People with hard floors, rugs and pets want their floors swept and wiped every day without bending down or handling dust. They need a robot vacuum and mop that works on its own, returns to its dock, charges there and has its dirt drawn out. The owner should have to think only of refilling the water, washing the cloth and, now and then, clearing the dock.

The robot must pass under sofas and beds, clean right up to skirting boards, cross door sills and never fall down stairs. Hair will reach every turning part, so the parts that collect it must come off without special tools. Emptying is short and may be loud. The dock stands against a wall in a living room and plugs into a European two-pin socket.

This is a middle-priced product, and cost decides between solutions that work equally well. The buyer moulds plastic household appliances and has its own toolroom. Its moulds may use plain side slides, but no collapsing cores. Final assembly is by hand, with electric screwdrivers.

| Need | Target or limit |
|---|---|
| Yearly volume | 60,000 sets |
| Robot height | at most 85 mm |
| Robot body diameter, bristles aside | at most 360 mm |
| Robot mass, without water | at most 2.5 kg |
| Floor space when docked, cord aside | at most 550 mm deep, 400 mm wide |
| Dock height, lid shut | at most 300 mm |
| Dirt held in robot / dock | at least 200 ml / 1.5 l |
| Water | at least 100 ml |
| Suction of the robot's fan | at least 1,800 Pa |
| Driving speed | at least 0.25 m/s |
| Sill crossed, mop removed | 12 mm |
| Running time per charge | 2 h |
| Dock supply | 230 V, 820 W |
| Safety | IEC 60335-1 and 60335-2-2, class II |

---

**What the brief loads**

At 2.5 kg the robot weighs 24.5 N. On carpet I allow 20 % of that as rolling drag, 4.9 N, and 2 N more for the roller. At the dock, I take 20 kPa as the blower's suction when blocked. Inside a lid seal of 166 × 141 mm that is 468 N.

**Low enough for the sofa**

A laser turret needs about 20 mm above the robot's top. The wheels, battery and board already fill 74.3 mm, so a turret would give 94 mm against a limit of 85. The robot therefore steers by gyroscope and wheel counts, with infrared eyes behind a dark window. It maps less exactly.

**Which end meets the dock**

Docking nose first would lead air and current through a bumper that moves 4 mm. A port underneath would have to pass through the mop, which fills the underside from 62 mm behind the axle. So the robot reverses in, with port, contacts and bin at the back. The roller lies between the wheels, and the battery and board lie in front as a counterweight.

In the dock, a blower behind the bag would add its 92 mm diameter and bring the docked depth to about 600 mm. Under the bag it costs only height: 265 mm of the 300 allowed.

**Wheels that follow the floor**

A sliding wheel module needs guides that collect hair. Here the gear case itself is a swing arm, pivoting on the motor's cup. The axle lies 56.1 mm behind the pivot, so a 27° swing drops the wheel 25 mm. A spring of about 10 N on a 27 mm lever gives 10 × 27 / 56.1 = 4.8 N at the tyre. That is less than the roughly 8 N each tyre carries, so the arms rest on their upper stops and the ride height stays fixed.

| Axis | Need | Available |
|---|---|---|
| Each wheel | 6.9 N / 2 × 32.5 mm = 0.11 N m | 0.005 N m × 58.3 × 0.7 = 0.20 N m; 0.5 peak |
| Roller | 2 N × 20 mm = 0.04 N m | 0.008 × 7.5 × 0.8 = 0.048 N m |
| Each side brush | 0.3 N × 79 mm = 0.024 N m, assumed | 0.0015 × 30.2 × 0.67 = 0.03 N m |

At 85 rpm the 65 mm wheels drive at 0.29 m/s. The peak wheel torque puts 500 / 16.8 = 30 N on the last gear's teeth. With a 4.2 mm face, module 0.8 and form factor 0.3, the nylon pinion sees 30 MPa in a jam, and 7 MPa on carpet; moist, it yields at about 45 MPa.

**A roller that floats, a seal that does not**

A fixed roller either misses hard floor or stalls in a rug. The head hinges 50 mm ahead of the roller, which can rise 6 mm and fall 2.6 mm. Skids limit how far the bristles press into the floor. A throat that dragged on the bin's gasket would wear it, so a fixed frame presses on the gasket and the throat swings along the frame's curved front.

The side brushes sweep 354 mm, 14.5 mm beyond the body on each side, and so reach the skirting board. The 265 mm cloth leaves 30 mm unwiped there. Even the widest that fits within the round body would leave over 10 mm, so the robot must swing its tail to the wall.

**Edges, stairs and sills**

The bumper floats on four posts in diamond slots and trips a switch on either side.

The front floor sensors look 17 mm ahead of the trailing caster's contact. With 0.7 × 16 N = 11 N of grip, 2.5 kg stops from 0.29 m/s in about 9.5 mm, which leaves about 26 ms to react. There are no floor sensors at the back, so the controller lets the robot reverse only over floor it has just crossed; to dock, it first drives up nose first, backs off and turns. Near edges and over new floor the controller keeps it to 0.15 m/s: it stops in 2.6 mm and has 96 ms.

At a sill, the chassis edge and then the caster fork's cheeks lift the nose, until the roller has about 7 mm left to climb.

**Energy**

Cheaper 2.6 Ah cells would give 37 Wh, so I take four 18650 cells of 3.5 Ah: 14.4 × 3.5 = 50 Wh. Eight would double that, but the bay lies between the caster well and the head's pivots, and the side-brush motors begin 49.5 mm from the centre line. I keep four for now, and at full suction the run falls short, which stays open.

**Emptying**

An 800 W mains blower draws the dirt through the port and up a riser into the bag. The wheels drop into hollows of a thin base plate, which hold the robot against two spring contacts. The dock lid has 10 mm ribs at 26 mm pitch. Even if they carried the suction one way only, they would see about 21 MPa, where ABS yields at about 40 MPa.

**Materials and processes at 60,000 a year**

| Pieces | Material | Process and what it asks |
|---|---|---|
| Housings, bin, bumper | ABS | Injection moulded; about 2 mm walls, draft, radii at roots |
| Dock housings round the mains parts | ABS V0 | As above |
| Swing arms, side-brush gear cases | PA6-GF30 | Injection moulded; stiff gear centres |
| Gears | Acetal against PA6 | Moulded; like never runs on like. The roller's motor pinion is turned and hobbed brass |
| Windows, lenses, top plate | PC | Moulded, or die-cut where flat |
| Tyres, side-brush arms | TPE, TPU | Moulded over hub and bristles |
| Roller core | ABS | Extruded; constant section with T-slots |
| Blades, blower mounts, dock lip | EPDM, silicone | Rubber moulded |
| Axles, caster stem | C10C steel | Cold headed |
| Contacts | Brass, phosphor bronze | Stamped, plated |
| Gaskets | Foam | Die-cut |

Hooks are formed over windows, so they need no lifting cores. Motors, fan, pump, blower, cells, filter and bag are bought.

**Wiring**

The board's sockets line its edge. Leads pass along the wheel housings with slack at the arms and head. Four spring pins carry charging current from the bin and pump current to it, so it pulls out without a plug. In the dock, a hood leads the blower's air away from the boards.

**Assembly and service**

Drives, side gearboxes, head, fan and bin are built on the bench. The chassis is then filled from above: gearboxes, head, wheels, sensor rack, board. The bin slides in, eight screws from below close the shell, and the bumper follows. Battery, roller, brushes and mop go on from underneath.

The owner pulls off the roller guard by its snaps. Each side brush has one ordinary screw, and the battery cover has two. The caster and drive wheels are held by clips inside the body, so hair there has to be picked out in place. The caster must pull out by hand, with a catch still to be worked out that no sill can draw, and the wheels must slide off toward the roller. They need 17 mm for that and have 2, so the wells must widen inward and the roller, with its gearbox, must be shorter.

**Check against the brief**

| Target | Verdict |
|---|---|
| Volume | Not shown: the processes suit it, but press hours, assembly time and cost have to be worked out; tooling not costed |
| Height 85 mm | Met: 74.3 |
| Diameter 360 mm | Met: 325 |
| Mass 2.5 kg | To be tested; budget 2.2, with 4.7 for the set |
| Docked 550 × 400 mm | Met: about 510 × 354, bristles included. The dock's exhaust slots face the wall, and the cord's bushing alone would keep the dock only about 4 mm off it. Two ribs behind the tub hold 20 mm: between them the air has 147 × 20 = 2,900 mm² to rise through, against 1,800 mm² of slots. The ribs end above the cord, which leaves under them |
| Dock height 300 mm | Met: 265 |
| Dirt 200 ml / 1.5 l | Robot to be tested: about 215 ml when full to the filter (106 × 62 × 27 mm under it, 51 × 38 × 20 mm at the port), so little is to spare. Dock met: 2 l bag |
| Water 100 ml | Met: 46 × 62 × 48 mm, about 130 ml |
| Suction 1,800 Pa | Met at the fan's full speed, rated 2,000; missed once it slows by over 5 %, as the controller makes it do on hard floor, to be settled with the running time; at the floor, to be tested |
| Speed 0.25 m/s | Met on known floor: 0.29; missed near edges and over new floor, where the controller keeps it to 0.15. To go faster there, the sensors must look farther ahead of the caster; otherwise the buyer has to be asked about the slower pace |
| Sill 12 mm | To be tested, on square edges above all. The bumper clears it at 15 mm, but the chassis floor, at 11 mm, and the brush guard, which lifts to about 7 mm at most, rub on a narrow sill once the caster is across: both must go higher, or their drag be worked out. A wheel needs 8 N × 25 mm = 0.2 N m, but on a square edge a smooth tread would need a grip of 1.2, not 0.7. So the tyres have bars straight across, with gaps of 4.5 mm: the edge sinks about 4.5 / 2 = 2.2 mm into a gap, and the next bar lands on the sill's level top, where the 8 N press straight down and hardly any grip is needed. Such tyres are louder |
| Running time 2 h | Missed at full suction: the 25 W fan alone empties 50 Wh in 2 h, and the drives draw on top. Two hours needs an average below 25 W; 2.6 Ah cells would allow only 19 W, hence the dearer 3.5 Ah ones. To stay below it, the controller slows the fan on hard floor. On carpet wheels, roller and side brushes deliver about 7.4 W and, at an assumed 40 % efficiency, draw 18 W, which leaves the fan under 7 W there; the power log must show the average. Either the bay must be redrawn for more cells, or the buyer must say whether 2 h below 1,800 Pa will do; no answer is in yet |
| 230 V, 820 W | Met: the tower board switches the charging contacts off while the 800 W blower runs, and its own 5 V × 0.3 A = 1.5 W fits into the 20 W left. With charging on, at its full 19 W output, the supply would draw about 22 W more. The cord's CEE 7/17 plug fits the two-pin socket |
| Safety, class II | To be tested to both standards, once the dock's creepage distances and clearances are worked out |
| Clean up to skirting boards | Met for sweeping; missed for wiping, by 30 mm, until the robot swings its tail to the wall |
| No fall down stairs | To be tested: about 26 ms to react at full speed |
| Hair-collecting parts come off | Met for roller and side brushes; missed for caster and drive wheels |

The weakest points are running time, square sills and the short warning at stairs.

A caster and drive wheels that come off by hand aren't in the model that follows yet. They and these steps hold up its release:

1. Work out the dock's creepage distances and clearances, then test to both standards, with the dock's heat at a wall.
2. Brake at stairs on wet floor.
3. Try tyres on square sills, and floor and guard on narrow ones; redraw caster and wheels.
4. Log power for two hours; settle cells or suction with the buyer.

design.py (build123d, millimetres) builds the pieces and their assembly, and ends with product, the parts list, where each made piece names the folder of its shop programs. Its other words: bodies: what moves as one, the first standing still; joins: how the copies of a body hold; joints: a tree, each at 0 in the pose drawn; stops: copies that meet at the end of a range; couples: gears, screws, belts and cables; followers: pushed along until they touch; rolls: how it runs on the floor; springs: their two ends; cables: drawn only; order: each copy with the way it comes from, and how far; show: about six seconds of the product at work; along: threaded on before the wire is fixed; bends: pressed aside as the other moves; limbs: a latch, tab or flap that bends as part of its piece; yearly: how many are made in a year; spec: the ratings, loads, sizes and flows of such a product; drives: what moves each axis. Part 1 of 5:

FILE: design.py
"""Slim robot vacuum and mop with its self-emptying tower. The robot faces -y; its left is +x."""
import math
from functools import cache

from build123d import *


ADD, CUT, KEEP = Mode.ADD, Mode.SUBTRACT, Mode.INTERSECT
SIDES = (1, -1)  # left, right
WALL = 2
DRAFT, SHUT_OFF = 0.6, 3  # on walls; where steel shuts on steel
COVE, RIB_COVE = WALL / 2, 0.6  # radii of inside corners: between walls, and at the roots of ribs and small bosses
FAR = 200  # beyond the body

# Screws for plastics: pilot holes, clearance holes, bosses
PILOT_22, PILOT_26, PILOT_29 = 1.75, 2.1, 2.3
CLEAR_22, CLEAR_26, CLEAR_29 = 2.5, 3.0, 3.3
BOSS = 6
PIN, PIN_SEAT = 2, 1.96  # ISO 2338 pins under the gears, knurled pins in caster and lid
BOARD_T = 1.6

# Body
UNDER, FLOOR = 11, 13  # the chassis floor, below and above
SEAM = 22  # chassis to upper shell
DECK, DECK_TOP, TOP = 70, 72, 74
BODY_R, BODY_LEAN = 159.5, 0.06
PLATE_FRONT_R, PLATE_REAR_R, PLATE_STEP_Y = 148, 153, 5
SHELL_END_Y, BUMPER_END_Y, END_SLANT = 23, 16, 0.365  # the slanted gap, at the seam's height
BRIM_Z = 63  # the deck's brim behind the bumper
CONTROL_Y, CONTROL_D, KEY_D = -88, 48, 23
BEZEL_PEGS = [(s * 23.25, 0) for s in SIDES]
TOUCH_KEYS = [(0, CONTROL_Y), (0, CONTROL_Y + 13)]
VENTS, VENT_Z, VENT_PITCH, VENT_H, VENT_REAR_Y = 7, 31, 5, 2.2, 93
SHELL_TOWERS = [(s * x, y) for x, y in ((52, -110), (80, -57), (146, 26), (130, 72)) for s in SIDES]
TOWER_TOP = 52

# Bumper
BUMPER_R, BUMPER_LEAN, BUMPER_TRAVEL = 161.1, 0.08, 4
BUMPER_FLOAT = (2.8, 1.9)  # across and back, under a knock from the side
RETAINER_Z, BUMPER_Z, STRIP_TOP, LIP_Z = 15, 24, 33, 71.8
WINDOW_Z, WINDOW_TOP, WINDOW_END_Y, WINDOW_SINK = 38, 63, -18, 1.3
RIB_ANGLES, RIB_R, RIB_SCREW_R = (13.5, 37, 57, 86), 154.3, 156.7  # from the front
GUIDES = [(s * x, y) for x, y in ((73, -122), (148, 4)) for s in SIDES]
GUIDE_D, GUIDE_TOP = 5, 21.2
BUMPER_SPRING_X, BUMPER_SPRING_Z, BUMPER_SPRING_Y = 57.5, 21.5, (-138, -118)
SPRING_LUG_T, SPRING_LUG_L, SPRING_LUG_Z = 1.6, 4, (BUMPER_SPRING_Z - 2.4, BUMPER_SPRING_Z + 2.4)

# Sensors
RACK_Z, EYE_Z, EYE_R, EYE_ANGLES = 34.5, 47, 140, (0, 25, -25, 49, -49)
RACK_POSTS = [(s * 18, -138.5) for s in SIDES]
SWITCH_ANGLE, SWITCH_R, SWITCH_PITCH, SWITCH_T, LEVER_HINGE = RIB_ANGLES[1], 145.4, 6.5, 5.8, (-5.4, 5.3)
CLIFFS = [(s * 36.5, -136.2, s * 15) for s in SIDES] + [(s * 145.3, -25, 90) for s in SIDES]  # 17 ahead of the caster; ahead of the wheels and outside them
CLIFF_TOP, CLIFF_W, CLIFF_LENS, LENS_T = 22, 9, (-10.4, 10.4, -4.1, 4.1), 1
SENSOR_L, SENSOR_W, SENSOR_PLUG, CLIFF_PLUG = 22, 12, (6.6, 3.2), (6.6, 2.6)
WALL_EYE = (140.5, -30, 56)
RECEIVER_L, RECEIVER_W, RECEIVER_X, MASK_W = 34, 8, 6.5, 6.1  # two 38 kHz receivers, each behind one edge of a mask
FRONT_RECEIVER, REAR_RECEIVER, REAR_PANE_Y, REAR_PANE = (-138.5, 63), (147.5, 66.7), 155.4, (-15.5, 15.5, 67.2, 71.6)
RECEIVER_WAY = [(21, 146), (48, 132), (48, 26)]  # of the rear one's lead, in a groove under the top plate

# Gear cases share their levels, measured from the outside of the floor
CASE_WALL, LEVEL_A, LEVEL_B, CASE_TOP = 1.6, (2, 6.5), (6.9, 9.9), 10.3
SHIFT = 0.3  # pinions +, wheels -
WHEEL_STAGES = [(0.5, 10, 50), (0.6, 15, 50), (0.8, 12, 42)]  # module, pinion, wheel
SIDE_STAGES = [(0.5, 10, 56), (0.5, 10, 54)]
ROLLER_STAGES = [(0.8, 12, 42), (0.8, 14, 30)]
MOTOR_SCREW_R, ROLLER_SCREW_R, PINION_L, SHAFT_FLAT = 8.5, 8, 4, 0.5  # faces of motors 370 and 500, and of motor 385
SMALL_SHAFT, SMALL_BORE, ROLLER_SHAFT, ROLLER_BORE = 2, 1.94, 2.3, 2.28  # ground shafts of motors 370 and 500, with a flat, and of motor 385; the bores that are pressed on them
PIN_Z, GEAR_PIN_L, PINION_Z = -0.7, 12, 6


def centres(stages):
    """The shafts of a gear train in line, measured from the motor."""
    return [sum(m * (a + b) / 2 for m, a, b in stages[:k]) for k in range(len(stages) + 1)]


# Drive wheels
WHEEL_D, WHEEL_W, TRACK, RIM_R = 65, 16, 230, 27.5
AXLE_Z, ARM = WHEEL_D / 2, centres(WHEEL_STAGES)[-1]
ARM_X, ARM_NOSE_R, ARM_TAIL_R, ARM_DROP, ARM_LEVER = 124.5, 15, 19.9, 27, 27
CUP_D, CUP_L, TRUNNION_D, SADDLES_X = 28, 28.5, 6, (98.5, 114.5)
ARM_SCREWS = [(-11.6, 0), (43.5, 15.6), (43.5, -15.6)]
WELL_X, WELL_Y, WELL_R = (105, 138.5), (-40, 34.5), 1.5
HOUSING_EARS = [(100.3, 29), (100.3, -29), (120, -77.7)]
ROOF = AXLE_Z + ARM_TAIL_R
WHEEL_SPRING_X, ANCHOR_Y, ANCHOR_Z = 131, 10, 62.5
LIFT_SWITCH = (115.5, -35.9)

# Caster
CASTER_Y, CASTER_D, CASTER_W, TRAIL, FORK_TOP, STEM_D = -125, 20, 14, 6, 29, 4
SKIRT_R, SKIRT_Z, SKIRT_NOTCH_W, SKIRT_NOTCH_TOP = 17.5, 12.5, CASTER_W / 2 + 1.3, 21
CHEEK_Z = 4  # the fork's cheeks are skids, which lift the front until the roller can climb a sill

# Side brushes
HUB_X, HUB_Y, BRUSH_R, BRUSH_TURN, BRUSH_DROOP = 98, -91, 79, -95, 10
SIDE_Z, SIDE_SPAN = 14.8, centres(SIDE_STAGES)[-1]
SIDE_EARS = [(17, 20.5), (17, -20.5)]
SQUARE = 5

# Brush head
ROLLER_Y, ROLLER_Z, ROLLER_R, ROLLER_X, ROLLER_L = 4, 20, 20, -3, 150
CORE_R, CORE_BORE, CORE_X, ROLLER_END_X = 11.5, 13, (-70.5, 67.5), (71.2, -77)
DRIVE_SQUARE, SOCKET, SOCKET_LAND, SOCKET_FLARE, ROLLER_TILT = 5.8, 6.2, (2.1, 3.7), 14, 10.5  # the roller swings down on its drive and slides off
HEAD_X, HEAD_Z, HEAD_LIFT, HEAD_DROP, SKID_Z = (-83, 77.5), 6.5, 7, 3, 1.5  # on its skids the head presses the bristles 1.4 into the floor
PIVOT_Y, PIVOT_Z, PIVOT_X, PIVOT_D, CAP_SCREW_Y, LUG_Y = -46, 22, 40, 6, -53.5, 38.6
THROAT_W, THROAT_Z, THROAT_R, THROAT_GAP, FRAME_Y, FRAME_W, FRAME_T = 35, (25, 49.5), 82, 0.3, 40.9, 42, 1.7
GEARBOX_TILT, ROLLER_SPAN = 35, centres(ROLLER_STAGES)[-1]
GEARBOX_EARS = [(3.5, -25.7), (16, 22.7)]
GEARBOX_SCREWS = [(46.5, 8.5), (46.5, -8.5), (-2, -16)]
LATCHES_X, CATCH_TOP, BARS_X, RAMP_Y = ((-56, 52), (-68, 61)), 18.5, (-28, 22), -36.5  # front and rear latches differ, so the guard fits one way only

# Battery and main board
BATTERY_Y, BATTERY_L, CELL_D, BAY_TOP, COVER_SCREW_X = -80.5, 72.6, 18.5, 51.5, 45.5
BATTERY_PLUG, POCKET_ROOF = (23, -55.3), 38
MAIN_Z = 56
MAIN_OUTLINE = [(-72, -48), (-72, -104), (-40, -104), (-40, -115), (40, -115), (40, -104), (72, -104), (72, -48)]
MAIN_HOLES = [(29, -109.5), (-29, -109.5), (60, -53), (-60, -53), (0, -53)]
MAIN_PLUGS = {"bin": (10, -48, 180), "battery": (23, -48, 180), "switch": (36, -48, 180), "roller": (47.5, -48, 180), "fan": (-46, -48, 180),  # mouth and turn
              "left wheel": (72, -84, 90), "right wheel": (-72, -84, -90), "left brush": (63, -104, 0), "right brush": (-63, -104, 0),
              "left sensors": (14, -115, 0), "right sensors": (-14, -115, 0), "front receiver": (0, -115, 0), "rear receiver": (72, -68, 90)}
ROCKER, ROCKER_Z = (112, 52), UNDER + 4.5  # the power switch is sunk, so that sills pass under its rocker

# Fan
FAN_Y, FAN_Z, FAN_R, DUCT_X, DUCT_RIM = 70, 41.5, 26.5, -93, 5.1
FAN_EARS = [(-23, 21), (22, -21)]
FAN_INLET_D, GRILLE_BAR, GRILLE_PITCH = 26, 2, 7.5

# Bin and mop
BIN_X, BIN_Y, WING_Y, WING_X, BIN_Z, BIN_TOP = 86, 44, 108, 115.5, 13.2, 65
BAY_END_Y, BAY_ROOF = WING_Y - 0.6, BIN_TOP + 0.5  # its opening in the upper shell
TANK_X, TONGUE, MELT = 38, 0.9, 0.4
PORT_W, PORT_Z, PORT_Y = 24, (25.5, 43), 148
PORT_HOLE = (-22, 22, 26.6, 40)
LATCH_W, SILL_Z, STRIPE_Z, STRIPE_ANGLES = 14, 50, (57.5, 62), (24, 45)
LATCH_Y, LATCH_Z, LATCH_TRAVEL, POCKET_Z = 129.5, 57.2, 3.3, 45
TOOTH_Y, TOOTH_W, TOOTH_TOP, CATCH_Y = 139.2, 10.5, 68, 141.5
CONTACT_ANGLE, CONTACT_W, CONTACT_R, CONTACT_Z, CONTACT_T, CONTACT_SCREW_R = 18, 22, 157.3, (56.5, 62.5), 0.5, 149
CONTACT_BACK_R, CONTACT_WIRE_HOLES, LEAD_HOLE = 145, [(s * 7, CONTACT_SCREW_R) for s in SIDES], (36, 131)
FILTER, FILTER_SEAT, FILTER_T, OUTLET = (-69.5, 26.5, 55.5, 100.5), 52, 10, (54, 94, 27, 58)
BIN_WELL, BIN_RIM, BIN_LID_Y, BIN_TAB_X = (-83.6, 29.7, 46.4, 107.6), 63.4, (44.6, 110), -74
BIN_HINGE, BIN_HINGE_Y, BIN_HINGE_R = (34.8, 62.2), 77, 2.8
INLET_W, INLET_Z, INLET_FLAP_T = 32, (28, 46), 0.5
FILLER, FILLER_D, NOZZLE, PUMP_X, PUMP_Z, TANK_TUBE, PLUG_X = (61, 75), 14, (38, 120), 58, 24, (60, 18.4), 96
PLUG_NOTCH, PLUG_NOTCH_TOP = (PLUG_X - 6, PLUG_X + 6), SEAM + 4
TUBE_SEAT = 3.6  # for silicone tube 2 x 4
MOP_W, MOP_Y, MOP_R, MOP_Z, CLIP_ANGLE, TAB_ANGLE = 131, 62, 161, 4, 25, 18
CLIP_W, CLIP_R, CLIP_Z = 11.6, (154.9, 155.9), BIN_Z + WALL + 0.05  # the hook of a mop clip
MOP_PEGS, MOP_MAGNET = [(s * 55, 80) for s in SIDES], (0, 80)

# Tower
TOWER_W, TOWER_Y, TOWER_R, TOWER_WALL = 107.5, (157, 320), 30, 2.2
FOOT_H, OVERHANG_Z, BAND_TOP, RIM_Z, TOWER_H, TUB_Y, LIGHT_Z = 3, 109, 128, 257, 265, 175, 118
PANE_W, PANE_Z, SEAT_Y = 88, 69, 176.2
LID_X, HINGE_R, LID_ANGLE = -89, 3.2, 100
HINGE_L, LUG_W = 20, 5
HINGE_X, HINGE_Z, HINGES_Y = TOWER_W - HINGE_R, TOWER_H - HINGE_R, (208, 269)
SHELL_WALL, LEDGE_Z, MAGNETS = 2.8, 258.3, [(-83, y) for y in HINGES_Y]
CHAMBER_Z = BAND_TOP + SHELL_WALL
TUB_POSTS = [(s * x, y) for x, y in ((92, 192), (88, 301)) for s in SIDES]
DECK_BOSSES = [(s * 62, y) for y in (218, 285) for s in SIDES]  # reached through the lid's opening
FEET = [(s * 70, y) for y in (195, 300) for s in SIDES]
REAR_RIB_X, REAR_RIB_Z, REAR_GAP = 75, 35, 20  # behind the tub, above the cord
BLOWER_Y, RISER_Y, RISER_W, RISER_T, RISER_Z, BAG_Z = 266, 203, 27, 11, (21.5, 222), 198
HOLDER_SCREWS, HOLDER_Z = [(s * 34.5, 208) for s in SIDES], 196
RISER_FEET = [(s * 12, 220.5) for s in SIDES]
NOSE_W, NOSE_Z, NOSE_R, NOSE_SCREWS = 66, (14, 68), 162, [(s * 44, 24) for s in SIDES]
LEAF_T, LEAF_W, LEAF_R, LEAF_Y, LEAF_SCREW_X, LEAF_Z, LEAF_FREE = 0.4, 6, 1.5, 170, 12, 59.7, 7
BASE_T, BASE_FRAME, BASE_BOSS, BASE_SCREWS, HOLLOW_W, HOLLOW_Y = 1.4, 2.6, 10, [(s * 55, 187) for s in SIDES], 28, (-9.5, 12)
HOOD_W, HOOD_Y, HOOD_TOP, HOOD_SCREWS = 47, (229, 315.6), 74, [(s * x, y) for x, y in ((35, 224), (52, 298)) for s in SIDES]
HOOD_LAP_Y = 308
SHELF_X, SHELF_Y, SHELF_Z, SHELF_L, SHELF_W = 74, 250, 13, 76, 51  # supply and control board
SHELF_HOLES = [(a * 22, b * 34.5) for a in SIDES for b in SIDES]
TOWER_PLUGS = {"cord": (0, 32, 180), "supply in": (-2, 16.5, 0), "blower": (-3, 5.5, 0), "supply out": (-20.5, -16, -90), "contacts": (-11, -33, 0),
               "beacon": (3, -33, 0), "bag": (20.5, -24, 90)}
BEACON_Y, BEACON_Z, BEAM_Z, BEAM_PITCH, BEACON_PLUG = 189.9, 95, 80, 7, (50, 3)
BEACON_HOLES = [(s * 32, BEAM_Z - BEACON_Z) for s in SIDES]
BAG_EYE, GROMMET, CORD = (-56, 205, 141), (-56, 191), (62, 25)


# ---------------------------------------------------------------- sketches and features

def sin(a):
    return math.sin(math.radians(a))


def cos(a):
    return math.cos(math.radians(a))


def rect(x0, x1, y0, y1, r=0):
    with BuildSketch() as s:
        with Locations(((x0 + x1) / 2, (y0 + y1) / 2)):
            RectangleRounded(abs(x1 - x0), abs(y1 - y0), r) if r else Rectangle(abs(x1 - x0), abs(y1 - y0))
    return s.sketch


def discs(d, *points):
    with BuildSketch() as s:
        with Locations(*(points or [(0, 0)])):
            Circle(d / 2)
    return s.sketch


def poly(*points, r=0):
    area = sum(a[0] * b[1] - a[1] * b[0] for a, b in zip(points, points[1:] + points[:1]))
    with BuildSketch() as s:
        Polygon(*(points if area > 0 else points[::-1]), align=None)
        if r:
            fillet(s.vertices(), r)
    return s.sketch


def hexagon(flats):
    with BuildSketch() as s:
        RegularPolygon(flats / 2, 6, major_radius=False)
    return s.sketch


def pear(*circles):
    """Circles (x, radius) along x, joined by their tangents."""
    leans = [math.degrees(math.acos((r0 - r1) / (x1 - x0))) for (x0, r0), (x1, r1) in zip(circles, circles[1:])]
    turns = [180, *leans, 0]
    with BuildSketch() as s:
        with BuildLine():
            for side in SIDES:
                on = lambda c, a: (c[0] + c[1] * cos(a), side * c[1] * sin(a))
                for c, a, b in zip(circles, turns, turns[1:]):
                    ThreePointArc(on(c, a), on(c, (a + b) / 2), on(c, b))
                for c, d, a in zip(circles, circles[1:], leans):
                    Line(on(c, a), on(d, a))
        make_face()
    return s.sketch


def teeth(module, count, shift):
    """A spur gear, 20 degrees, with a tooth on +x; each flank is the arc through three points of the involute."""
    pitch = module * count / 2
    base, tip, root = pitch * cos(20), pitch + module * (1 + shift), pitch - module * (1.25 - shift)
    involute = lambda r: math.degrees(math.sqrt(max((r / base) ** 2 - 1, 0)) - math.acos(min(base / r, 1)))
    thick = module * (math.pi / 2 + 2 * shift * sin(20) / cos(20) - 0.1)
    half = lambda r: math.degrees(thick / 2 / pitch) + involute(pitch) - involute(r)
    start = base if base > root + 0.1 else root
    on = lambda r, turn, way: (r * cos(turn + way * half(r)), r * sin(turn + way * half(r)))
    with BuildLine() as tooth:
        for way in SIDES:
            ThreePointArc(*[on(r, 0, way) for r in (start, 0.6 * start + 0.4 * tip, tip)])
            if start > root:
                Line(on(root, 0, way), on(start, 0, way))
        Line(on(tip, 0, -1), on(tip, 0, 1))
        Line(on(root, 0, 1), on(root, 360 / count, -1))
    with BuildSketch() as s:
        add(Face(Wire([e.rotate(Axis.Z, k * 360 / count) for k in range(count) for e in tooth.edges()])))
    return s.sketch


def grown(sketch, by):
    with BuildSketch() as s:
        add(sketch)
        if by:
            offset(amount=by)
    return s.sketch


def band(points, width, r):
    """A strip along a line with rounded bends."""
    with BuildSketch() as s:
        with BuildLine():
            FilletPolyline(*points, radius=r)
        trace(line_width=width)
    return s.sketch


def framed(x0, x1, y0, y1, out, r=2):
    return rect(x0 - out, x1 + out, y0 - out, y1 + out, r)


def both(sketch):
    """The sketch and its mirror image across the centre plane."""
    return sketch + sketch.mirror(Plane.YZ)


def mirrored(*points):
    """The points and their images across the centre plane."""
    return [(s * x, y, z) for x, y, z in points for s in SIDES]


def prism(sketch, start, end, mode=ADD, draft=DRAFT, on=Plane.XY):
    """Extrudes a sketch from one level of a plane to another; it narrows toward the end by the draft."""
    plane, way = on.offset(start), on.z_dir * math.copysign(1, end - start)
    solids = [Solid.extrude(plane * face, way * abs(end - start)) for face in sketch.faces()]
    if draft:
        flanks = lambda s: [f for f in s.faces() if abs(f.normal_at().dot(way)) < 0.5]
        solids = [s.draft(flanks(s), Plane(plane.origin, z_dir=way), draft) for s in solids]
    return add(solids, mode=mode)


def straight(sketch, start, end, mode=ADD, on=Plane.XY):
    return prism(sketch, start, end, mode, 0, on)


def rounded(sketch, start, end, mode=CUT, r=COVE, draft=DRAFT):
    """A prism with a radius round its end: a pocket whose floor runs into its walls, or the outside of one."""
    with BuildPart() as p:
        prism(sketch, start, end, draft=draft)
        fillet(p.edges().group_by(Axis.Z)[-1 if end > start else 0], r)
    return add(p.part, mode=mode)


def rooted(sketch, foot, top, r=COVE, draft=DRAFT):
    """A prism that runs by a radius into the face that it stands on."""
    ground = rect(-2 * FAR, 2 * FAR, -2 * FAR, 2 * FAR), foot, 2 * foot - top
    with BuildPart() as p:
        straight(*ground)
        prism(sketch, foot, top, draft=draft)
        fillet([e for e in p.edges() if abs(e.center().Z - foot) < 0.01 and e.center().length < 2 * FAR], r)
        straight(*ground, CUT)
    return add(p.part)


def cove(part, *points, r=COVE):
    """Rounds the edge that passes nearest to each point."""
    edges = part.edges()
    fillet([edges.sort_by_distance(point)[0] for point in points], r)


def lathe(*profile, mode=ADD, at=(0, 0)):
    """Revolves (radius, z) points about an upright axis."""
    return revolve(Pos(*at) * (Plane.XZ * poly(*profile)), Axis((*at, 0), (0, 0, 1)), mode=mode)


def lead_in(d, points, mouth, toward, size=0.3):
    """Chamfers the mouths of holes, which run from one level toward another."""
    way = (0, 0, math.copysign(1, toward - mouth))
    add([Solid.make_cone(d / 2 + size, d / 2 - 0.1, size + 0.1, Plane((*at, mouth), z_dir=way)) for at in points], mode=CUT)


def bosses(points, foot, top, pilot=PILOT_26, d=BOSS, depth=None, root=0):
    """Screw bosses, cored down to their foot or to a depth."""
    rooted(discs(d, *points), foot, top, root) if root else prism(discs(d, *points), foot, top)
    prism(discs(pilot, *points), top, top + math.copysign(depth or abs(top - foot), foot - top), CUT)
    lead_in(pilot, points, top, foot)


def seat(d, at, low, high, land=2.8):
    """A seat for a pressed bush: a parallel land, drafted toward both ends."""
    start = (low + high - land) / 2
    straight(discs(d, at), start, start + land, CUT)
    prism(discs(d, at), start, low, CUT, -DRAFT)
    prism(discs(d, at), start + land, high, CUT, -DRAFT)
    lead_in(d, [at], low, high, 0.5)


def posts(points, under, top, pilot=PILOT_26, d=8, root=COVE, floor=WALL):
    """Tall screw posts on a floor, cored from its underside."""
    rooted(discs(d, *points), under + floor, top, root)
    prism(discs(d - 3.4, *points), under, top - 12.5, CUT)
    prism(discs(pilot, *points), top, top - 11, CUT)
    lead_in(pilot, points, top, under)


ALONG_X = Plane.YZ  # sketch in (y, z), level x
ALONG_Y = Plane.XZ  # sketch in (x, z), level -y


def body_r(z):
    return BODY_R - (z - SEAM) * BODY_LEAN


def bumper_r(z):
    return BUMPER_R - (z - STRIP_TOP) * BUMPER_LEAN


def ahead(angle, r):
    """A point at that angle from the front, toward the left."""
    return r * sin(angle), -r * cos(angle)


def swung(point, pivot, angle):
    u, v = point[0] - pivot[0], point[1] - pivot[1]
    return pivot[0] + u * cos(angle) - v * sin(angle), pivot[1] + u * sin(angle) + v * cos(angle)


def behind_gap(y):
    """Side view of all that lies behind a slanted end of bumper or shell."""
    return poly((y + SEAM * END_SLANT, 0), (FAR, 0), (FAR, 90), (y - (90 - SEAM) * END_SLANT, 90))


# ---------------------------------------------------------------- body

def cliff_marks(sketch):
    return Sketch() + [Pos(x, y) * Rot(0, 0, turn) * sketch for x, y, turn in CLIFFS]


def side_ears():
    return [(s * (HUB_X - u), HUB_Y - s * v) for s in SIDES for u, v in SIDE_EARS]


def plug_pocket(out):
    """Behind the battery, and measured from its middle."""
    return rect(BATTERY_PLUG[0] - 11 - out, BATTERY_PLUG[0] + 11 + out, 16, 30 + out, 1 + out / 2)


def spring_lugs(y, way):
    """They reach from a seat into the bumper's springs."""
    return both(rect(BUMPER_SPRING_X - SPRING_LUG_T / 2, BUMPER_SPRING_X + SPRING_LUG_T / 2, y - way, y + way * SPRING_LUG_L))


def between_rim_ends():
    """Keeps what lies between the leaning ends of the chassis' rim; its floor runs on under the bin."""
    prism(rect(-FAR, FAR, SHELL_END_Y, FAR), UNDER, SEAM, KEEP, SHUT_OFF)
    prism(rect(-FAR, FAR, WING_Y - 0.9, FAR), SEAM, FLOOR, CUT, SHUT_OFF)


def saddles(rise):
    """One half of the left arm's bearings: it turns on the motor's cup and on its cover's trunnion; the middle saddle only takes thrust."""
    spans = [(CUP_D + 0.2, SADDLES_X[0]), (CUP_D + 0.8, SADDLES_X[1]), (TRUNNION_D + 0.55, WELL_X[1] + 1)]
    with BuildPart() as p:
        for d, x in spans:
            straight(discs(d, (-ARM, AXLE_Z + rise)), x - 2, x + 2, on=ALONG_X)
    return p.part


@cache
def floor_front():
    """Its edge is a ramp for every sill that passes under the bumper."""
    with BuildPart() as p:
        lathe((0, UNDER), (151.5, UNDER), (154, 14.7), (152.2, 14.7), (150.6, FLOOR), (0, FLOOR), at=(0, 4))
        straight(rect(-FAR, FAR, SHELL_END_Y + 1, FAR), 0, SEAM, CUT)
    return p.part


@cache
def make_chassis():
    with BuildPart() as p:
        lathe((0, UNDER), (152, UNDER), (158, 16), (BODY_R, SEAM), (BODY_R - WALL, SEAM), (156.2, 17), (151.3, FLOOR), (0, FLOOR))
        between_rim_ends()
        add(floor_front())

        # wheel wells, with saddles for the arms' pivots
        (x0, x1), (y0, y1) = WELL_X, WELL_Y
        with BuildPart():
            rooted(both(rect(x0 - WALL, x1 + WALL, y0, y1 + WALL, WELL_R + WALL) + rect(x0 - WALL, x1, y0, 0) + rect(ARM_X, x1 + WALL, -50, 0)), FLOOR, AXLE_Z)
            prism(both(rect(x1 - 1, x1 + WALL, -61, 0)), FLOOR, AXLE_Z)
            prism(both(rect(x0, x1, -70, y1, WELL_R)), FLOOR, AXLE_Z, CUT, -DRAFT)
        with BuildPart():
            rooted(both(Sketch() + [rect(x - 1.6, x + 1.6, -ARM - 17, y0 + 0.5) for x in SADDLES_X]), FLOOR, AXLE_Z)
            prism(both(rect(x0, x1, y0, 0)), FLOOR, AXLE_Z, CUT, -DRAFT)
        add([saddles(0.1), saddles(0.1).mirror(Plane.YZ)], mode=CUT)
        posts([(s * x, y) for x, y in HOUSING_EARS for s in SIDES], UNDER, AXLE_Z, d=7.6, root=RIB_COVE)
        straight(both(poly((x0, y0), (ARM_X - 1, y0), (ARM_X - 1, -57), (x1 - 2, -57), (x1, -55), (x1, 0), (x0, 0)) + rect(x0, x1, -10, y1, WELL_R)), UNDER, FLOOR, CUT)

        # frame round the brush head, saddles for its pivots
        edge, rest = RAMP_Y - 1.5, swung((LUG_Y, THROAT_Z[0]), (PIVOT_Y, PIVOT_Z), -HEAD_DROP)[1]
        with BuildPart():
            rooted(rect(-94.5, 94.5, edge, 39), FLOOR, rest)
            prism(rect(-92.5, 92.5, edge - 5, 37, WELL_R), FLOOR, rest, CUT, -DRAFT)
        prism(rect(-94, 94, edge - WALL, edge), FLOOR, 15.5)
        straight(rect(-92.5, 92.5, edge, 0) + rect(-92.5, 92.5, -10, 37, WELL_R), UNDER, FLOOR, CUT)
        prism(both(poly((FRAME_W + 0.2, 38.5), (FRAME_W + 2, 38.5), (FRAME_W + 2, 42.9), (FRAME_W - 3, 42.9), (FRAME_W - 3, FRAME_Y + 0.1), (FRAME_W + 0.2, FRAME_Y + 0.1))), FLOOR, SEAM)  # hold the throat frame
        saddle_top = PIVOT_Z + PIVOT_D / 2 + 0.2
        rooted(both(rect(PIVOT_X + 2, PIVOT_X + 5.4, CAP_SCREW_Y, PIVOT_Y + 6)), FLOOR, saddle_top)
        bosses([(s * (PIVOT_X + 3.7), CAP_SCREW_Y) for s in SIDES], FLOOR, saddle_top, root=RIB_COVE)
        notch = discs(PIVOT_D + 0.3, (PIVOT_Y, PIVOT_Z + 0.1)) + poly((PIVOT_Y - 3.15, PIVOT_Z + 0.1), (PIVOT_Y + 3.15, PIVOT_Z + 0.1), (PIVOT_Y + 3.25, 27), (PIVOT_Y - 3.25, 27))
        straight(notch, -PIVOT_X - 7, PIVOT_X + 7, CUT, ALONG_X)

        # bin bay: ledges, side walls, slots for the fan duct, notch for the spring-pin plug
        bay, wing = BIN_X + 0.2, WING_Y - 0.5
        rooted(both(poly((bay, 38.5), (bay + WALL, 38.5), (bay + WALL, wing - WALL), (106, wing - WALL), (106, wing), (bay, wing))), FLOOR, 19)
        prism(both(rect(105, 113, wing - WALL, wing)), FLOOR, 19)
        prism(poly((bay, 38), (bay + WALL, 38), (bay + WALL, wing - WALL), (110, wing - WALL), (110, wing), (bay, wing)), FLOOR, 36)
        rooted(rect(bay + 1.5, PLUG_X + 10, wing - 6.6, wing - 1.5), FLOOR, SEAM + 5)  # the plug's pocket takes the push of the bin
        prism(rect(PLUG_X - 7.7, PLUG_X + 7.7, wing - 4.6, wing - 1.9), 36, FLOOR, CUT)
        prism(rect(PLUG_X - 6.5, PLUG_X + 6.5, wing - 3, wing + 1) + rect(PLUG_X - 4.5, PLUG_X + 4.5, wing - 8, wing - 2), 36, SEAM, CUT)
        rooted(rect(DUCT_X - 4.2, DUCT_X + 2.2, 38.5, 44.3) + rect(DUCT_X - 4.2, DUCT_X + 2.2, 99, 104), FLOOR, 30, RIB_COVE)
        prism(rect(DUCT_X - WALL - 0.2, DUCT_X + 0.3, 41.7, 101.8), 30, FLOOR, CUT)
        straight(rect(-BIN_X + 6, BIN_X - 6, BIN_Y - 1, FAR, 4), UNDER, FLOOR, CUT)

        # battery bay, open to the floor, with the recess for its cover
        prism(rect(-51, 51, BATTERY_Y - 23.5, BATTERY_Y + 23, 4) + Pos(0, BATTERY_Y) * plug_pocket(4), FLOOR, FLOOR + WALL)
        prism(Pos(0, BATTERY_Y) * plug_pocket(WALL), FLOOR, POCKET_ROOF + WALL)
        with BuildPart():
            rooted(rect(-39, 39, BATTERY_Y - 21.3, BATTERY_Y + 21.3, 4), FLOOR + WALL, BAY_TOP + 1.8)
            fillet(edges().group_by(Axis.Z)[-1], COVE + 1.8)
        rooted(discs(BOSS, (COVER_SCREW_X, BATTERY_Y), (-COVER_SCREW_X, BATTERY_Y)), FLOOR + WALL, 24, RIB_COVE)
        rounded(rect(-37, 37, BATTERY_Y - 19.3, BATTERY_Y + 19.3, 2), UNDER, BAY_TOP)
        rounded(Pos(0, BATTERY_Y) * plug_pocket(0), UNDER, POCKET_ROOF, r=RIB_COVE)
        straight(Pos(0, BATTERY_Y) * (rect(-49.3, 49.3, -21.3, 21.3, 3) + plug_pocket(2.3)), UNDER, FLOOR, CUT)
        prism(discs(PILOT_26, (COVER_SCREW_X, BATTERY_Y), (-COVER_SCREW_X, BATTERY_Y)), FLOOR, 22.5, CUT)
        straight(Pos(*BATTERY_PLUG) * rect(-5.45, 5.45, -3.55, 3.55), POCKET_ROOF, POCKET_ROOF + WALL, CUT)  # panel cut-out for Micro-Fit 3.0

        # caster well
        well = FORK_TOP + 0.8
        bosses(RACK_POSTS, FLOOR, RACK_Z, d=5.6, depth=16, root=RIB_COVE)
        with BuildPart():
            rooted(discs(42, (0, CASTER_Y)), FLOOR, well + WALL, draft=0.9)
            fillet(edges().group_by(Axis.Z)[-1], COVE + WALL)
            rooted(discs(9, (0, CASTER_Y)), well + WALL, 37)
        with BuildPart(mode=CUT) as hollow:
            lathe((0, UNDER), (19, UNDER), (18.7, well), (4.5, well), (4, FORK_TOP), (STEM_D / 2 + 0.16, FORK_TOP), (STEM_D / 2 + 0.08, 37), (0, 37), at=(0, CASTER_Y))
            cove(hollow, (18.7, CASTER_Y, well))

        # seats of the side brush gearboxes
        hubs = [(s * HUB_X, HUB_Y) for s in SIDES]
        straight(discs(16, *hubs), FLOOR, SIDE_Z)
        straight(discs(11, *hubs), UNDER, SIDE_Z, CUT)
        bosses(side_ears(), FLOOR, SIDE_Z + CASE_TOP - WALL, d=5.6, root=RIB_COVE)

        # bumper guides and spring seats
        straight(discs(9, *GUIDES), FLOOR, RETAINER_Z - 0.1)
        bosses(GUIDES, FLOOR, GUIDE_TOP, d=GUIDE_D, depth=8.8)
        x, y = BUMPER_SPRING_X, BUMPER_SPRING_Y[1]
        rooted(both(rect(x - 4, x + 4, y, y + 2.6)), FLOOR, BUMPER_SPRING_Z + 4.5, RIB_COVE)
        straight(both(rect(x - 1.5, x + 1.5, y - 4.6, y + 0.1)), UNDER, FLOOR + 1, CUT)
        straight(spring_lugs(y, -1), *SPRING_LUG_Z)

        # cliff sensor shafts, with a light barrier across each
        half, side_y = CLIFF_W / 2, CLIFFS[2][1]
        straight(cliff_marks(rect(-11.9, 11.9, -half - 0.9, half + 0.9, 1.5)), UNDER, FLOOR)
        prism(cliff_marks(rect(-11.3, 11.3, -half - 0.3, half + 0.3)) + both(rect(x1 + 1, x1 + 3, side_y - 11.3, side_y + 11.3)), FLOOR, CLIFF_TOP)
        rooted(cliff_marks(rect(-11.3, 11.3, -half - 0.3, half + 0.3)) & rect(-100, 100, -FAR, 0), FLOOR, CLIFF_TOP, RIB_COVE)
        prism(cliff_marks(both(rect(2.3, 9.4, 1.4 - half, half - 1.4, COVE))), CLIFF_TOP, UNDER, CUT)
        straight(cliff_marks(framed(*CLIFF_LENS, 0.2, 1)), UNDER, UNDER + LENS_T, CUT)
        prism(discs(PILOT_22, *[c[:2] for c in CLIFFS]), CLIFF_TOP, FLOOR + 1, CUT)

        # posts for the main board, towers for the upper shell
        posts(MAIN_HOLES, UNDER, MAIN_Z)
        with BuildPart():
            rooted(discs(10.4, *SHELL_TOWERS), FLOOR, TOWER_TOP)
            straight(discs(2 * FAR) - discs(2 * 154), FLOOR, FLOOR + COVE + 0.5, CUT)  # the outer ones run into the rim
        prism(both(rect(WELL_X[1] + 1, 143, 22.4, 29.6)), FLOOR, AXLE_Z)
        prism(discs(7, *SHELL_TOWERS), UNDER, TOWER_TOP - WALL, CUT)
        straight(discs(CLEAR_29, *SHELL_TOWERS), TOWER_TOP - WALL, TOWER_TOP, CUT)

        # recess of the power switch
        recess = Pos(*ROCKER) * rect(-13, 13, -10, 10, 2)
        with BuildPart():
            rooted(grown(recess, WALL), FLOOR, ROCKER_Z + WALL)
            fillet(edges().group_by(Axis.Z)[-1], COVE + WALL)
        rounded(recess, UNDER, ROCKER_Z)
        straight(Pos(*ROCKER) * rect(-9.6, 9.6, -6.5, 6.5), ROCKER_Z, ROCKER_Z + WALL, CUT)
    return p.part


def vent_slots():
    with BuildPart() as p:
        slots = [(VENT_Z + k * VENT_PITCH, 40 - k * VENT_PITCH * END_SLANT) for k in range(VENTS)]
        straight(Sketch() + [rect(y, VENT_REAR_Y, z - VENT_H / 2, z + VENT_H / 2) for z, y in slots], -FAR, -100, on=ALONG_X)
        straight(discs(2 * 153), 0, TOP, CUT)
    return p.part


def rear_pane_core():
    """The seat of the rear receiver's pane, and an opening to each side of its mask."""
    with BuildPart() as p:
        straight(framed(*REAR_PANE, 0.1, 0.6), -REAR_PANE_Y, -FAR, on=ALONG_Y)
        straight(both(rect(MASK_W, REAR_PANE[1] - 1.3, REAR_PANE[2] + 1, REAR_PANE[3] - 0.7)), -REAR_RECEIVER[0] - 3, -REAR_PANE_Y, on=ALONG_Y)
    return p.part


@cache
def deck_front():
    with BuildPart() as p:
        r = PLATE_FRONT_R
        lathe((0, DECK), (0, DECK_TOP), (r - 0.1, DECK_TOP), (r + 0.1, BRIM_Z), (r - 1.6, BRIM_Z), (r - 1.8, DECK))
        cove(p, (0, 1.8 - r, DECK))
        prism(rect(-FAR, FAR, 12, FAR), BRIM_Z, TOP, CUT)
    return p.part


@cache
def make_upper_shell():
    with BuildPart() as p:
        lathe((BODY_R, SEAM), (body_r(70.5), 70.5), (155.8, 72.8), (154.7, 73.6), (PLATE_REAR_R + 0.4, 73.6), (PLATE_REAR_R + 0.3, DECK_TOP),
              (0, DECK_TOP), (0, DECK), (body_r(DECK) - WALL, DECK), (BODY_R - WALL, SEAM))
        cove(p, (0, body_r(DECK) - WALL, DECK))
        straight(behind_gap(SHELL_END_Y), -FAR, FAR, KEEP, ALONG_X)
        add(deck_front())
        prism(rect(-FAR, FAR, BAY_END_Y, FAR), SEAM, BAY_ROOF, CUT)
        roof, (y, floor) = BAY_ROOF, REAR_RECEIVER
        rooted(rect(-RECEIVER_L / 2 - 1.8, RECEIVER_L / 2 + 7.5, CATCH_Y, FAR) & discs(2 * 155.5), DECK, roof, RIB_COVE)  # well of the rear receiver; its front wall catches the bin's latch
        straight(band(RECEIVER_WAY, 4.8, 10), DECK, DECK - 2.1)
        prism(both(rect(BIN_X - 0.3, BIN_X + 1, BIN_Y, WING_Y - 1)), DECK, BIN_TOP - 0.5)  # bin guides
        prism(Sketch() + [rect(-BIN_X - 1, BIN_X + 1, v, v + 1.2) for v in (BIN_Y + 2, 90, 118)], DECK, roof + WALL)
        prism(both(rect(31, 32.2, BIN_Y - 1, FAR) + rect(72, 73.2, BIN_Y - 1, FAR)) & discs(2 * 155.5), DECK, roof)  # runners, along which the bin's top slides
        prism(rect(-RECEIVER_L / 2 - 0.3, RECEIVER_L / 2 + 6, y - RECEIVER_W / 2 - 0.25, y + RECEIVER_W / 2 + 0.25) & discs(2 * PLATE_REAR_R - 0.4), DECK_TOP, floor, CUT)
        straight(discs(2.2, (0, y)), floor, floor + 2.5)
        straight(band(RECEIVER_WAY, 2.2, 10), DECK_TOP, DECK - 0.7, CUT)
        straight(Pos(*RECEIVER_WAY[-1]) * rect(-2.6, 2.6, -4, 3, 1), DECK_TOP, DECK - 2.1, CUT)
        y, seat_z = FRONT_RECEIVER
        bosses([(0, y)], DECK, seat_z, PILOT_22, 5)
        prism((discs(2 * 147.9) - discs(2 * 146.6)) & rect(-MASK_W, MASK_W, -FAR, 0), BRIM_Z, seat_z - 6)  # the front receiver's mask
        frame_slot = rect(-FRAME_W, FRAME_W, FRAME_Y - FRAME_T - 1.25, FRAME_Y + 1.3) - rect(-FAR, FAR, FRAME_Y - FRAME_T - 0.05, FRAME_Y + 0.1)
        prism(rect(-80, 80, -41, -39.8) + rect(-0.6, 0.6, -40, FRAME_Y - 3) + frame_slot + rect(DUCT_X - 3.3, DUCT_X - WALL - 0.05, 44, 62), DECK, 66)  # ribs; they also hold throat frame and fan duct
        for s in SIDES:  # posts that keep the microswitches on their pegs
            for place, seat_z in ((lift_switch(s), ROOF + WALL), (bumper_switch(s), RACK_Z + WALL)):
                prism(discs(3.4, tuple(place.position)[:2]), DECK, seat_z + SWITCH_T + 0.1)
        y, z = swung((28, THROAT_Z[1]), (PIVOT_Y, PIVOT_Z), HEAD_LIFT)
        prism(rect(-10, 10, y - 1, y + 1), DECK, z)  # upper stop of the brush head
        bosses(SHELL_TOWERS, DECK, TOWER_TOP, PILOT_29, 6.6, root=COVE)
        straight(Pos(0, CONTROL_Y) * (discs(CONTROL_D - 8) + discs(1.5, *BEZEL_PEGS)), DECK, DECK_TOP, CUT)
        add([vent_slots(), rear_pane_core()], mode=CUT)
    return p.part


@cache
def make_top_plate():
    with BuildPart() as p:
        outline = discs(2 * PLATE_FRONT_R) + (discs(2 * PLATE_REAR_R) & rect(-FAR, FAR, PLATE_STEP_Y, FAR))
        straight(outline - discs(CONTROL_D + 0.3, (0, CONTROL_Y)), 0, TOP - DECK_TOP)
    return p.part


@cache
def make_control_bezel():
    with BuildPart() as p:
        r = CONTROL_D / 2
        lathe((r - 1.5, 0), (r, 0), (r - 0.05, 1.9), (r - 0.4, 2.3), (r - 1, 2.3), (r - 1.45, 1.9))
        prism(discs(1.4, *BEZEL_PEGS), 0, -WALL - 0.4)  # centre it on the deck; the gate lies on a peg's end, under the deck
        prism(rect(-2.5, 2.5, 0, r - 0.9), 0, 1.4, CUT)  # pocket for the vestige of the cap's gate
    return p.part


@cache
def make_control_cap():
    with BuildPart() as p:
        r, key = CONTROL_D / 2 - 1.6, KEY_D / 2
        lathe((0, 0), (r - 4.2, 0), (r - 4.1, -3), (r - 2.65, -3), (r - 2.55, 0), (r, 0), (r - 0.05, 2), (key + 1.2, 2), (key, 1.4), (0, 1.4))
    return p.part


@cache
def make_battery_cover():
    with BuildPart() as p:
        straight(rect(-49, 49, -21, 21, 3) + plug_pocket(WALL), 0, WALL)
        straight(rect(-36.6, 36.6, -18.9, 18.9, 2) - rect(-35.4, 35.4, -17.7, 17.7, 1), WALL, WALL + 1.2)
        straight(discs(CLEAR_26, (COVER_SCREW_X, 0), (-COVER_SCREW_X, 0)), 0, WALL, CUT)
    return p.part


def pad(sketch, thickness):
    """A flat piece cut from sheet."""
    with BuildPart() as p:
        straight(sketch, 0, thickness)
    return p.part


@cache
def make_battery_pad():
    return pad(rect(-30, 30, -15, 15, 2), 2)


@cache
def make_rear_pane():
    return pad(rect(*REAR_PANE, 0.5), 0.5)


@cache
def make_cliff_lens():
    return pad(rect(*CLIFF_LENS, 1), LENS_T)


# ---------------------------------------------------------------- bumper

def rib_marks(sketch):
    """A sketch drawn at the front, repeated at each of the bumper's screw ribs."""
    return Sketch() + [Rot(0, 0, s * a) * sketch for a in RIB_ANGLES for s in SIDES]


def window_recess():
    with BuildPart() as p:
        lathe(*[(bumper_r(z) - WINDOW_SINK, z) for z in (WINDOW_Z, WINDOW_TOP)], (400, WINDOW_TOP), (400, WINDOW_Z))
        straight(rect(-175, 175, -FAR, WINDOW_END_Y), 0, TOP, KEEP)
        for a in EYE_ANGLES:
            x, y = ahead(a, 157)
            straight(rect(x - 11 * cos(a), x + 11 * cos(a), -FAR, y + 11 * abs(sin(a)) + 5), EYE_Z - 4, EYE_Z + 10)
        straight(rect(-170, -150, -FAR, WALL_EYE[1] + 10), EYE_Z + 4, WINDOW_TOP - 1.4)
        straight(rect(-RECEIVER_L / 2, RECEIVER_L / 2, -FAR, -150), EYE_Z + 8, WINDOW_TOP - 1.4)
    return p.part


@cache
def make_bumper():
    lip = PLATE_FRONT_R + BUMPER_TRAVEL  # lands on the top plate as the retainer reaches the end of its slots
    with BuildPart() as p:
        lathe((BUMPER_R + 0.1, BUMPER_Z), (BUMPER_R, STRIP_TOP), (bumper_r(70.5), 70.5), (157.3, 72.8), (155.8, 73.8), (lip + 0.05, 73.8), (lip, LIP_Z),
              (154.8, LIP_Z), (bumper_r(70) - 2.4, 70), (BUMPER_R - 2.4, STRIP_TOP), (BUMPER_R - 2.2, BUMPER_Z))
        with BuildPart(mode=ADD):
            prism(rib_marks(rect(-2.6, 2.6, -161, -RIB_R)), 72, BUMPER_Z)
            prism(Rot(0, 0, -73) * rect(-2.6, 2.6, -161, -155.5), 72, BUMPER_Z)  # edges the wall eye's opening
            lathe((140, BUMPER_Z), (BUMPER_R - 1.9, BUMPER_Z), (BUMPER_R - 1.9, STRIP_TOP), (bumper_r(72) - 1.9, 72), (140, 72), mode=KEEP)
        prism(rib_marks(discs(PILOT_22, (0, -RIB_SCREW_R))), BUMPER_Z, BUMPER_Z + 9, CUT)
        straight(behind_gap(BUMPER_END_Y), -FAR, FAR, CUT, ALONG_X)
        add(window_recess(), mode=CUT)
    return p.part


@cache
def make_bumper_window():
    with BuildPart() as p:
        low, high = WINDOW_Z + 0.2, WINDOW_TOP - 0.2
        lathe((bumper_r(low) - WINDOW_SINK, low), (bumper_r(low) + 0.4, low), (bumper_r(high) + 0.4, high), (bumper_r(high) - WINDOW_SINK, high))
        prism(rect(-FAR, FAR, -FAR, WINDOW_END_Y - 0.3), low, high, KEEP)
    return p.part


@cache
def make_bumper_strip():
    with BuildPart() as p:
        lathe((BUMPER_R + 0.1, BUMPER_Z), (162.5, BUMPER_Z), (162.4, STRIP_TOP - 0.6), (161.9, STRIP_TOP), (BUMPER_R, STRIP_TOP))
        prism(rect(-FAR, FAR, -FAR, -11), BUMPER_Z, STRIP_TOP, KEEP)
    return p.part


def guide_slots(wall):
    """Diamonds round the posts: the springs centre the bumper in their rear corners, and a knock from any side moves it until a switch is pressed home."""
    across, back = BUMPER_FLOAT
    slot = grown(poly((0, 0), (across, -back), (0, -BUMPER_TRAVEL), (-across, -back)), GUIDE_D / 2 + wall)
    return Sketch() + [Pos(*post) * slot for post in GUIDES]

@cache
def make_bumper_retainer():
    skin = [(159.8, RETAINER_Z), (160.6, 17.5), (BUMPER_R + 0.1, BUMPER_Z)]
    with BuildPart() as p:
        top = RETAINER_Z + WALL
        lathe((153.5, RETAINER_Z), *skin, (BUMPER_R - 1.9, BUMPER_Z), (158.6, top), (153.5, top))
        cove(p, (0, -158.6, top))
        prism(rib_marks(discs(7.6, (0, -RIB_SCREW_R))), top, BUMPER_Z)
        lathe((0, RETAINER_Z), *skin, (0, BUMPER_Z), mode=KEEP)
        straight(behind_gap(BUMPER_END_Y), -FAR, FAR, CUT, ALONG_X)
        straight(both(poly((130, -65.5), (141, -65.5), (143.7, -63.2), (143.7, -41), (150.5, -41), (153.3, -38.5), (153.3, -15.5), (130, -15.5))), RETAINER_Z, top, CUT)  # clears wheel wells and cliff sensors
        straight(both(poly((52.5, -146), (72, -138), (92, -125), (80, -123), (66, -123), (63, -134), (52.5, -134)) + poly((145, -4), (154.5, -9), (154.5, 12), (145, 5))), RETAINER_Z, top)
        prism(guide_slots(1.8), RETAINER_Z, GUIDE_TOP - 0.2)
        prism(guide_slots(0), RETAINER_Z, GUIDE_TOP, CUT, -DRAFT)
        prism(both(rect(130, WELL_X[1] + WALL + BUMPER_FLOAT[0] + 0.3, -12, 16)), RETAINER_Z, GUIDE_TOP, CUT, -DRAFT)  # the side slots open toward the wheel wells
        x, y = BUMPER_SPRING_X, BUMPER_SPRING_Y[0]
        prism(both(rect(x - 4, x + 4, y - 2.6, y)), top, BUMPER_SPRING_Z + 4.5)
        straight(both(rect(x - 1.5, x + 1.5, y - 0.1, y + 6)), RETAINER_Z, top + 0.8, CUT)
        straight(spring_lugs(y, 1), *SPRING_LUG_Z)
        prism(rib_marks(discs(4.7, (0, -RIB_SCREW_R))), RETAINER_Z, BUMPER_Z - 1.6, CUT)
        straight(rib_marks(discs(CLEAR_22, (0, -RIB_SCREW_R))), RETAINER_Z, BUMPER_Z, CUT)
    return p.part


def bumper_switch(side):
    return Pos(*ahead(side * SWITCH_ANGLE, SWITCH_R), RACK_Z + WALL) * Rot(0, 0, 180 + side * SWITCH_ANGLE) * Pos(-4.6, 0)


def switch_pegs(place):
    return discs(2.04, *[tuple((place * Pos(s * SWITCH_PITCH / 2, 0)).position)[:2] for s in SIDES])


@cache
def make_sensor_rack():
    ends = [(s * HOUSING_EARS[2][0], HOUSING_EARS[2][1]) for s in SIDES]
    with BuildPart() as p:
        top = RACK_Z + WALL
        span = rect(-FAR, FAR, -FAR, ends[0][1] + 3.8)
        straight((discs(2 * 149.5) - discs(2 * 131)) & span, RACK_Z, top)
        prism((discs(2 * 132.6) - discs(2 * 131)) & rect(-100, 100, -FAR, 0), top, top + 4)
        eyes = [ahead(a, EYE_R) for a in EYE_ANGLES]
        prism(Sketch() + [Rot(0, 0, a) * rect(-0.8, 0.8, -EYE_R - 5, -EYE_R + 8) for a in EYE_ANGLES], top, EYE_Z)
        bosses(eyes, top, EYE_Z, PILOT_22, 5)
        for s in SIDES:
            straight(switch_pegs(bumper_switch(s)), top, top + 5)
        straight(discs(CLEAR_26, *ends, *RACK_POSTS), RACK_Z, top, CUT)
    return p.part


# ---------------------------------------------------------------- gears and their cases

def gear_body(stage, low, high, cored_from):
    """The wheel of a stage, thinned to a web between rim and hub."""
    module, _, count = stage
    straight(teeth(module, count, -SHIFT), low, high)
    web = low + 1.6 if cored_from == high else high - 1.6
    prism(discs(module * (count - 3) - 3.2) - discs(13.5 if module > 0.7 else 10.5), cored_from, web, CUT)


def cluster(stage, following, wheel_low):
    """A wheel with the next stage's pinion, running on a pin."""
    with BuildPart() as p:
        if wheel_low:
            gear_body(stage, LEVEL_A[0], LEVEL_A[0] + 3.5, LEVEL_A[0])
            straight(teeth(*following[:2], SHIFT), LEVEL_A[0] + 3.5, LEVEL_B[1] + 0.1)
        else:
            gear_body(stage, *LEVEL_B, LEVEL_B[1])
            straight(teeth(*following[:2], SHIFT), LEVEL_A[0] - 0.1, LEVEL_B[0])
        straight(discs(PIN + 0.1), 0, CASE_TOP, CUT)
        lead_in(PIN + 0.1, [(0, 0)], LEVEL_A[0] - 0.1 * (not wheel_low), CASE_TOP)
    return p.part


def pinion(stage, bore):
    with BuildPart() as p:
        straight(teeth(*stage[:2], SHIFT) - discs(bore), 0, PINION_L)
    return p.part


def keyed_pinion(stage):
    with BuildPart() as p:
        add(pinion(stage, SMALL_BORE))
        straight(rect(SHAFT_FLAT, 1.2, -1, 1), 0, PINION_L)
    return p.part


@cache
def make_wheel_pinion():
    return keyed_pinion(WHEEL_STAGES[0])


@cache
def make_motor_pinion():
    return keyed_pinion(SIDE_STAGES[0])


@cache
def make_roller_pinion():
    return pinion(ROLLER_STAGES[0], ROLLER_BORE)


def gear_case(circles, parting=0):
    """A tray round the gears, open toward +z; it is widest at the parting, where its ears lie."""
    prism(pear(*circles), parting, CASE_TOP - parting)
    rounded(pear(*[(x, r - CASE_WALL) for x, r in circles]), CASE_TOP, CASE_WALL, r=CASE_WALL / 2)


def pin_seats(*points):
    """Blind seats in a tray's floor; the cover shuts the pins in."""
    straight(discs(5, *points), 0, PIN_Z - 0.5)
    straight(discs(PIN + 0.03, *points), PIN_Z, CASE_WALL, CUT)
    lead_in(PIN, points, CASE_WALL, 0)


def case_cover(circles, gaps, pins):
    """A flat cover, with short lips that locate it in the tray."""
    straight(pear(*circles), CASE_TOP, CASE_TOP + CASE_WALL)
    straight(discs(PIN + 0.12, *pins), CASE_TOP, PIN_Z + GEAR_PIN_L + 0.05, CUT)
    straight(discs(1.2, *pins), CASE_TOP, CASE_TOP + CASE_WALL, CUT)
    lead_in(PIN, pins, CASE_TOP, FAR)
    lip = pear(*[(x, r - CASE_WALL - 0.1) for x, r in circles]) - pear(*[(x, r - CASE_WALL - 1.1) for x, r in circles])
    straight(lip & gaps, CASE_TOP, CASE_TOP - 1.2)


def motor_holes(x, boss, screw_r=MOTOR_SCREW_R):
    return discs(boss + 0.1, (x, 0)) + discs(2.8, (x, screw_r), (x, -screw_r))


# ---------------------------------------------------------------- drive wheels

ARM_SHAPE = [(0, ARM_NOSE_R), (ARM, ARM_TAIL_R)]
ARM_PINS = [(x, 0) for x in centres(WHEEL_STAGES)[1:3]]


@cache
def make_wheel_arm_left():
    with BuildPart() as p:
        gear_case(ARM_SHAPE)
        bosses(ARM_SCREWS, CASE_WALL, CASE_TOP, PILOT_22, 4.5, root=RIB_COVE)
        collar = SADDLES_X[1] + 1.9 - ARM_X
        prism(discs(CUP_D + 1.9), 0, collar)
        with BuildPart():  # its root, where the tray's floor reaches past it
            rooted(discs(CUP_D + 1.9), 0, collar, CASE_WALL / 2)
            prism(rect(5, ARM, -20, 20), 0, collar, KEEP)
        prism(discs(CUP_D), collar, -CUP_L)  # the motor's cup is the arm's inner pivot
        straight(poly((-6, ARM_NOSE_R - 1.6), (6, ARM_NOSE_R - 0.8), (3, ARM_LEVER + 2.5), (-3, ARM_LEVER + 2.5)), 0, 3)  # spring lever
        rooted(discs(4, (0, ARM_LEVER)), 3, 10, 0.4)
        rooted(discs(4, (0, ARM_LEVER)), 0, -6, 0.4)  # finger for stop and lift switch
        rooted(discs(13.8, (ARM, 0)), 0, -8)
        seat(9.92, (ARM, 0), -8, CASE_WALL)  # sintered bush 6 x 10 x 10
        pin_seats(*ARM_PINS)
        rounded(discs(25.2), -CUP_L, 0, r=0.7)
        straight(motor_holes(0, 6.4), 0, CASE_WALL, CUT)
    return p.part


@cache
def make_wheel_arm_right():
    with BuildPart() as p:
        add(make_wheel_arm_left().mirror(Plane.XZ))
    return p.part


@cache
def make_arm_cover():
    with BuildPart() as p:
        top = CASE_TOP + CASE_WALL
        case_cover(ARM_SHAPE, rect(0, 20, -30, 30) + rect(52, 90, -30, 30), ARM_PINS)
        shoulder = WELL_X[1] - ARM_X - 0.2
        straight(discs(TRUNNION_D + 2.4), top, shoulder)
        straight(discs(TRUNNION_D), shoulder, shoulder + WALL + 0.2)  # the outer pivot, which takes the spring's pull
        prism(discs(3.4), CASE_TOP, shoulder + 0.6, CUT)
        straight(discs(9.5, (ARM, 0)), top, top + 1.4)
        straight(discs(6.2, (ARM, 0)) + discs(CLEAR_22, *ARM_SCREWS), CASE_TOP, top + 2, CUT)
        lead_in(6.2, [(ARM, 0)], CASE_TOP, top)
    return p.part


@cache
def make_first_gear():
    return cluster(*WHEEL_STAGES[:2], True)


@cache
def make_second_gear():
    return cluster(*WHEEL_STAGES[1:], False)


AXLE_D, AXLE_FLATS, AXLE_HEAD, AXLE_HEX, AXLE_GROOVE, AXLE_END = 5.96, (5, 8), (2.1, 5.1), (-16, -9.5), (-16.8, -16.1), -18.5


@cache
def make_axle_gear():
    with BuildPart() as p:
        gear_body(WHEEL_STAGES[2], LEVEL_A[0], LEVEL_A[1] - 0.3, LEVEL_A[0])
        prism(discs(8), LEVEL_A[1] - 0.3, CASE_TOP - 0.2)
        straight(discs(6), CASE_TOP - 0.2, CASE_TOP + 3)
        straight(hexagon(AXLE_FLATS[1] + 0.05), LEVEL_A[0], AXLE_HEAD[1], CUT)
        straight(discs(2.8), AXLE_HEAD[1], CASE_TOP + 3, CUT)
    return p.part


@cache
def make_wheel_axle():
    with BuildPart() as p:
        low, high = AXLE_GROOVE
        lathe((0, AXLE_END), (1.7, AXLE_END), (2, AXLE_END + 0.3), (2, low), (1.6, low), (1.6, high), (2, high), (2, AXLE_HEX[1]),
              (AXLE_D / 2, AXLE_HEX[1]), (AXLE_D / 2, AXLE_HEAD[0]), (0, AXLE_HEAD[0]))
        straight(hexagon(AXLE_FLATS[0]), *AXLE_HEX)
        straight(hexagon(AXLE_FLATS[1]), *AXLE_HEAD)
    return p.part


WHEEL_MID = TRACK / 2 - ARM_X
WHEEL_IN, WHEEL_OUT = WHEEL_MID - WHEEL_W / 2, WHEEL_MID + WHEEL_W / 2


def round_marks(sketch, count, start=0):
    return Sketch() + [Rot(0, 0, start + k * 360 / count) * sketch for k in range(count)]
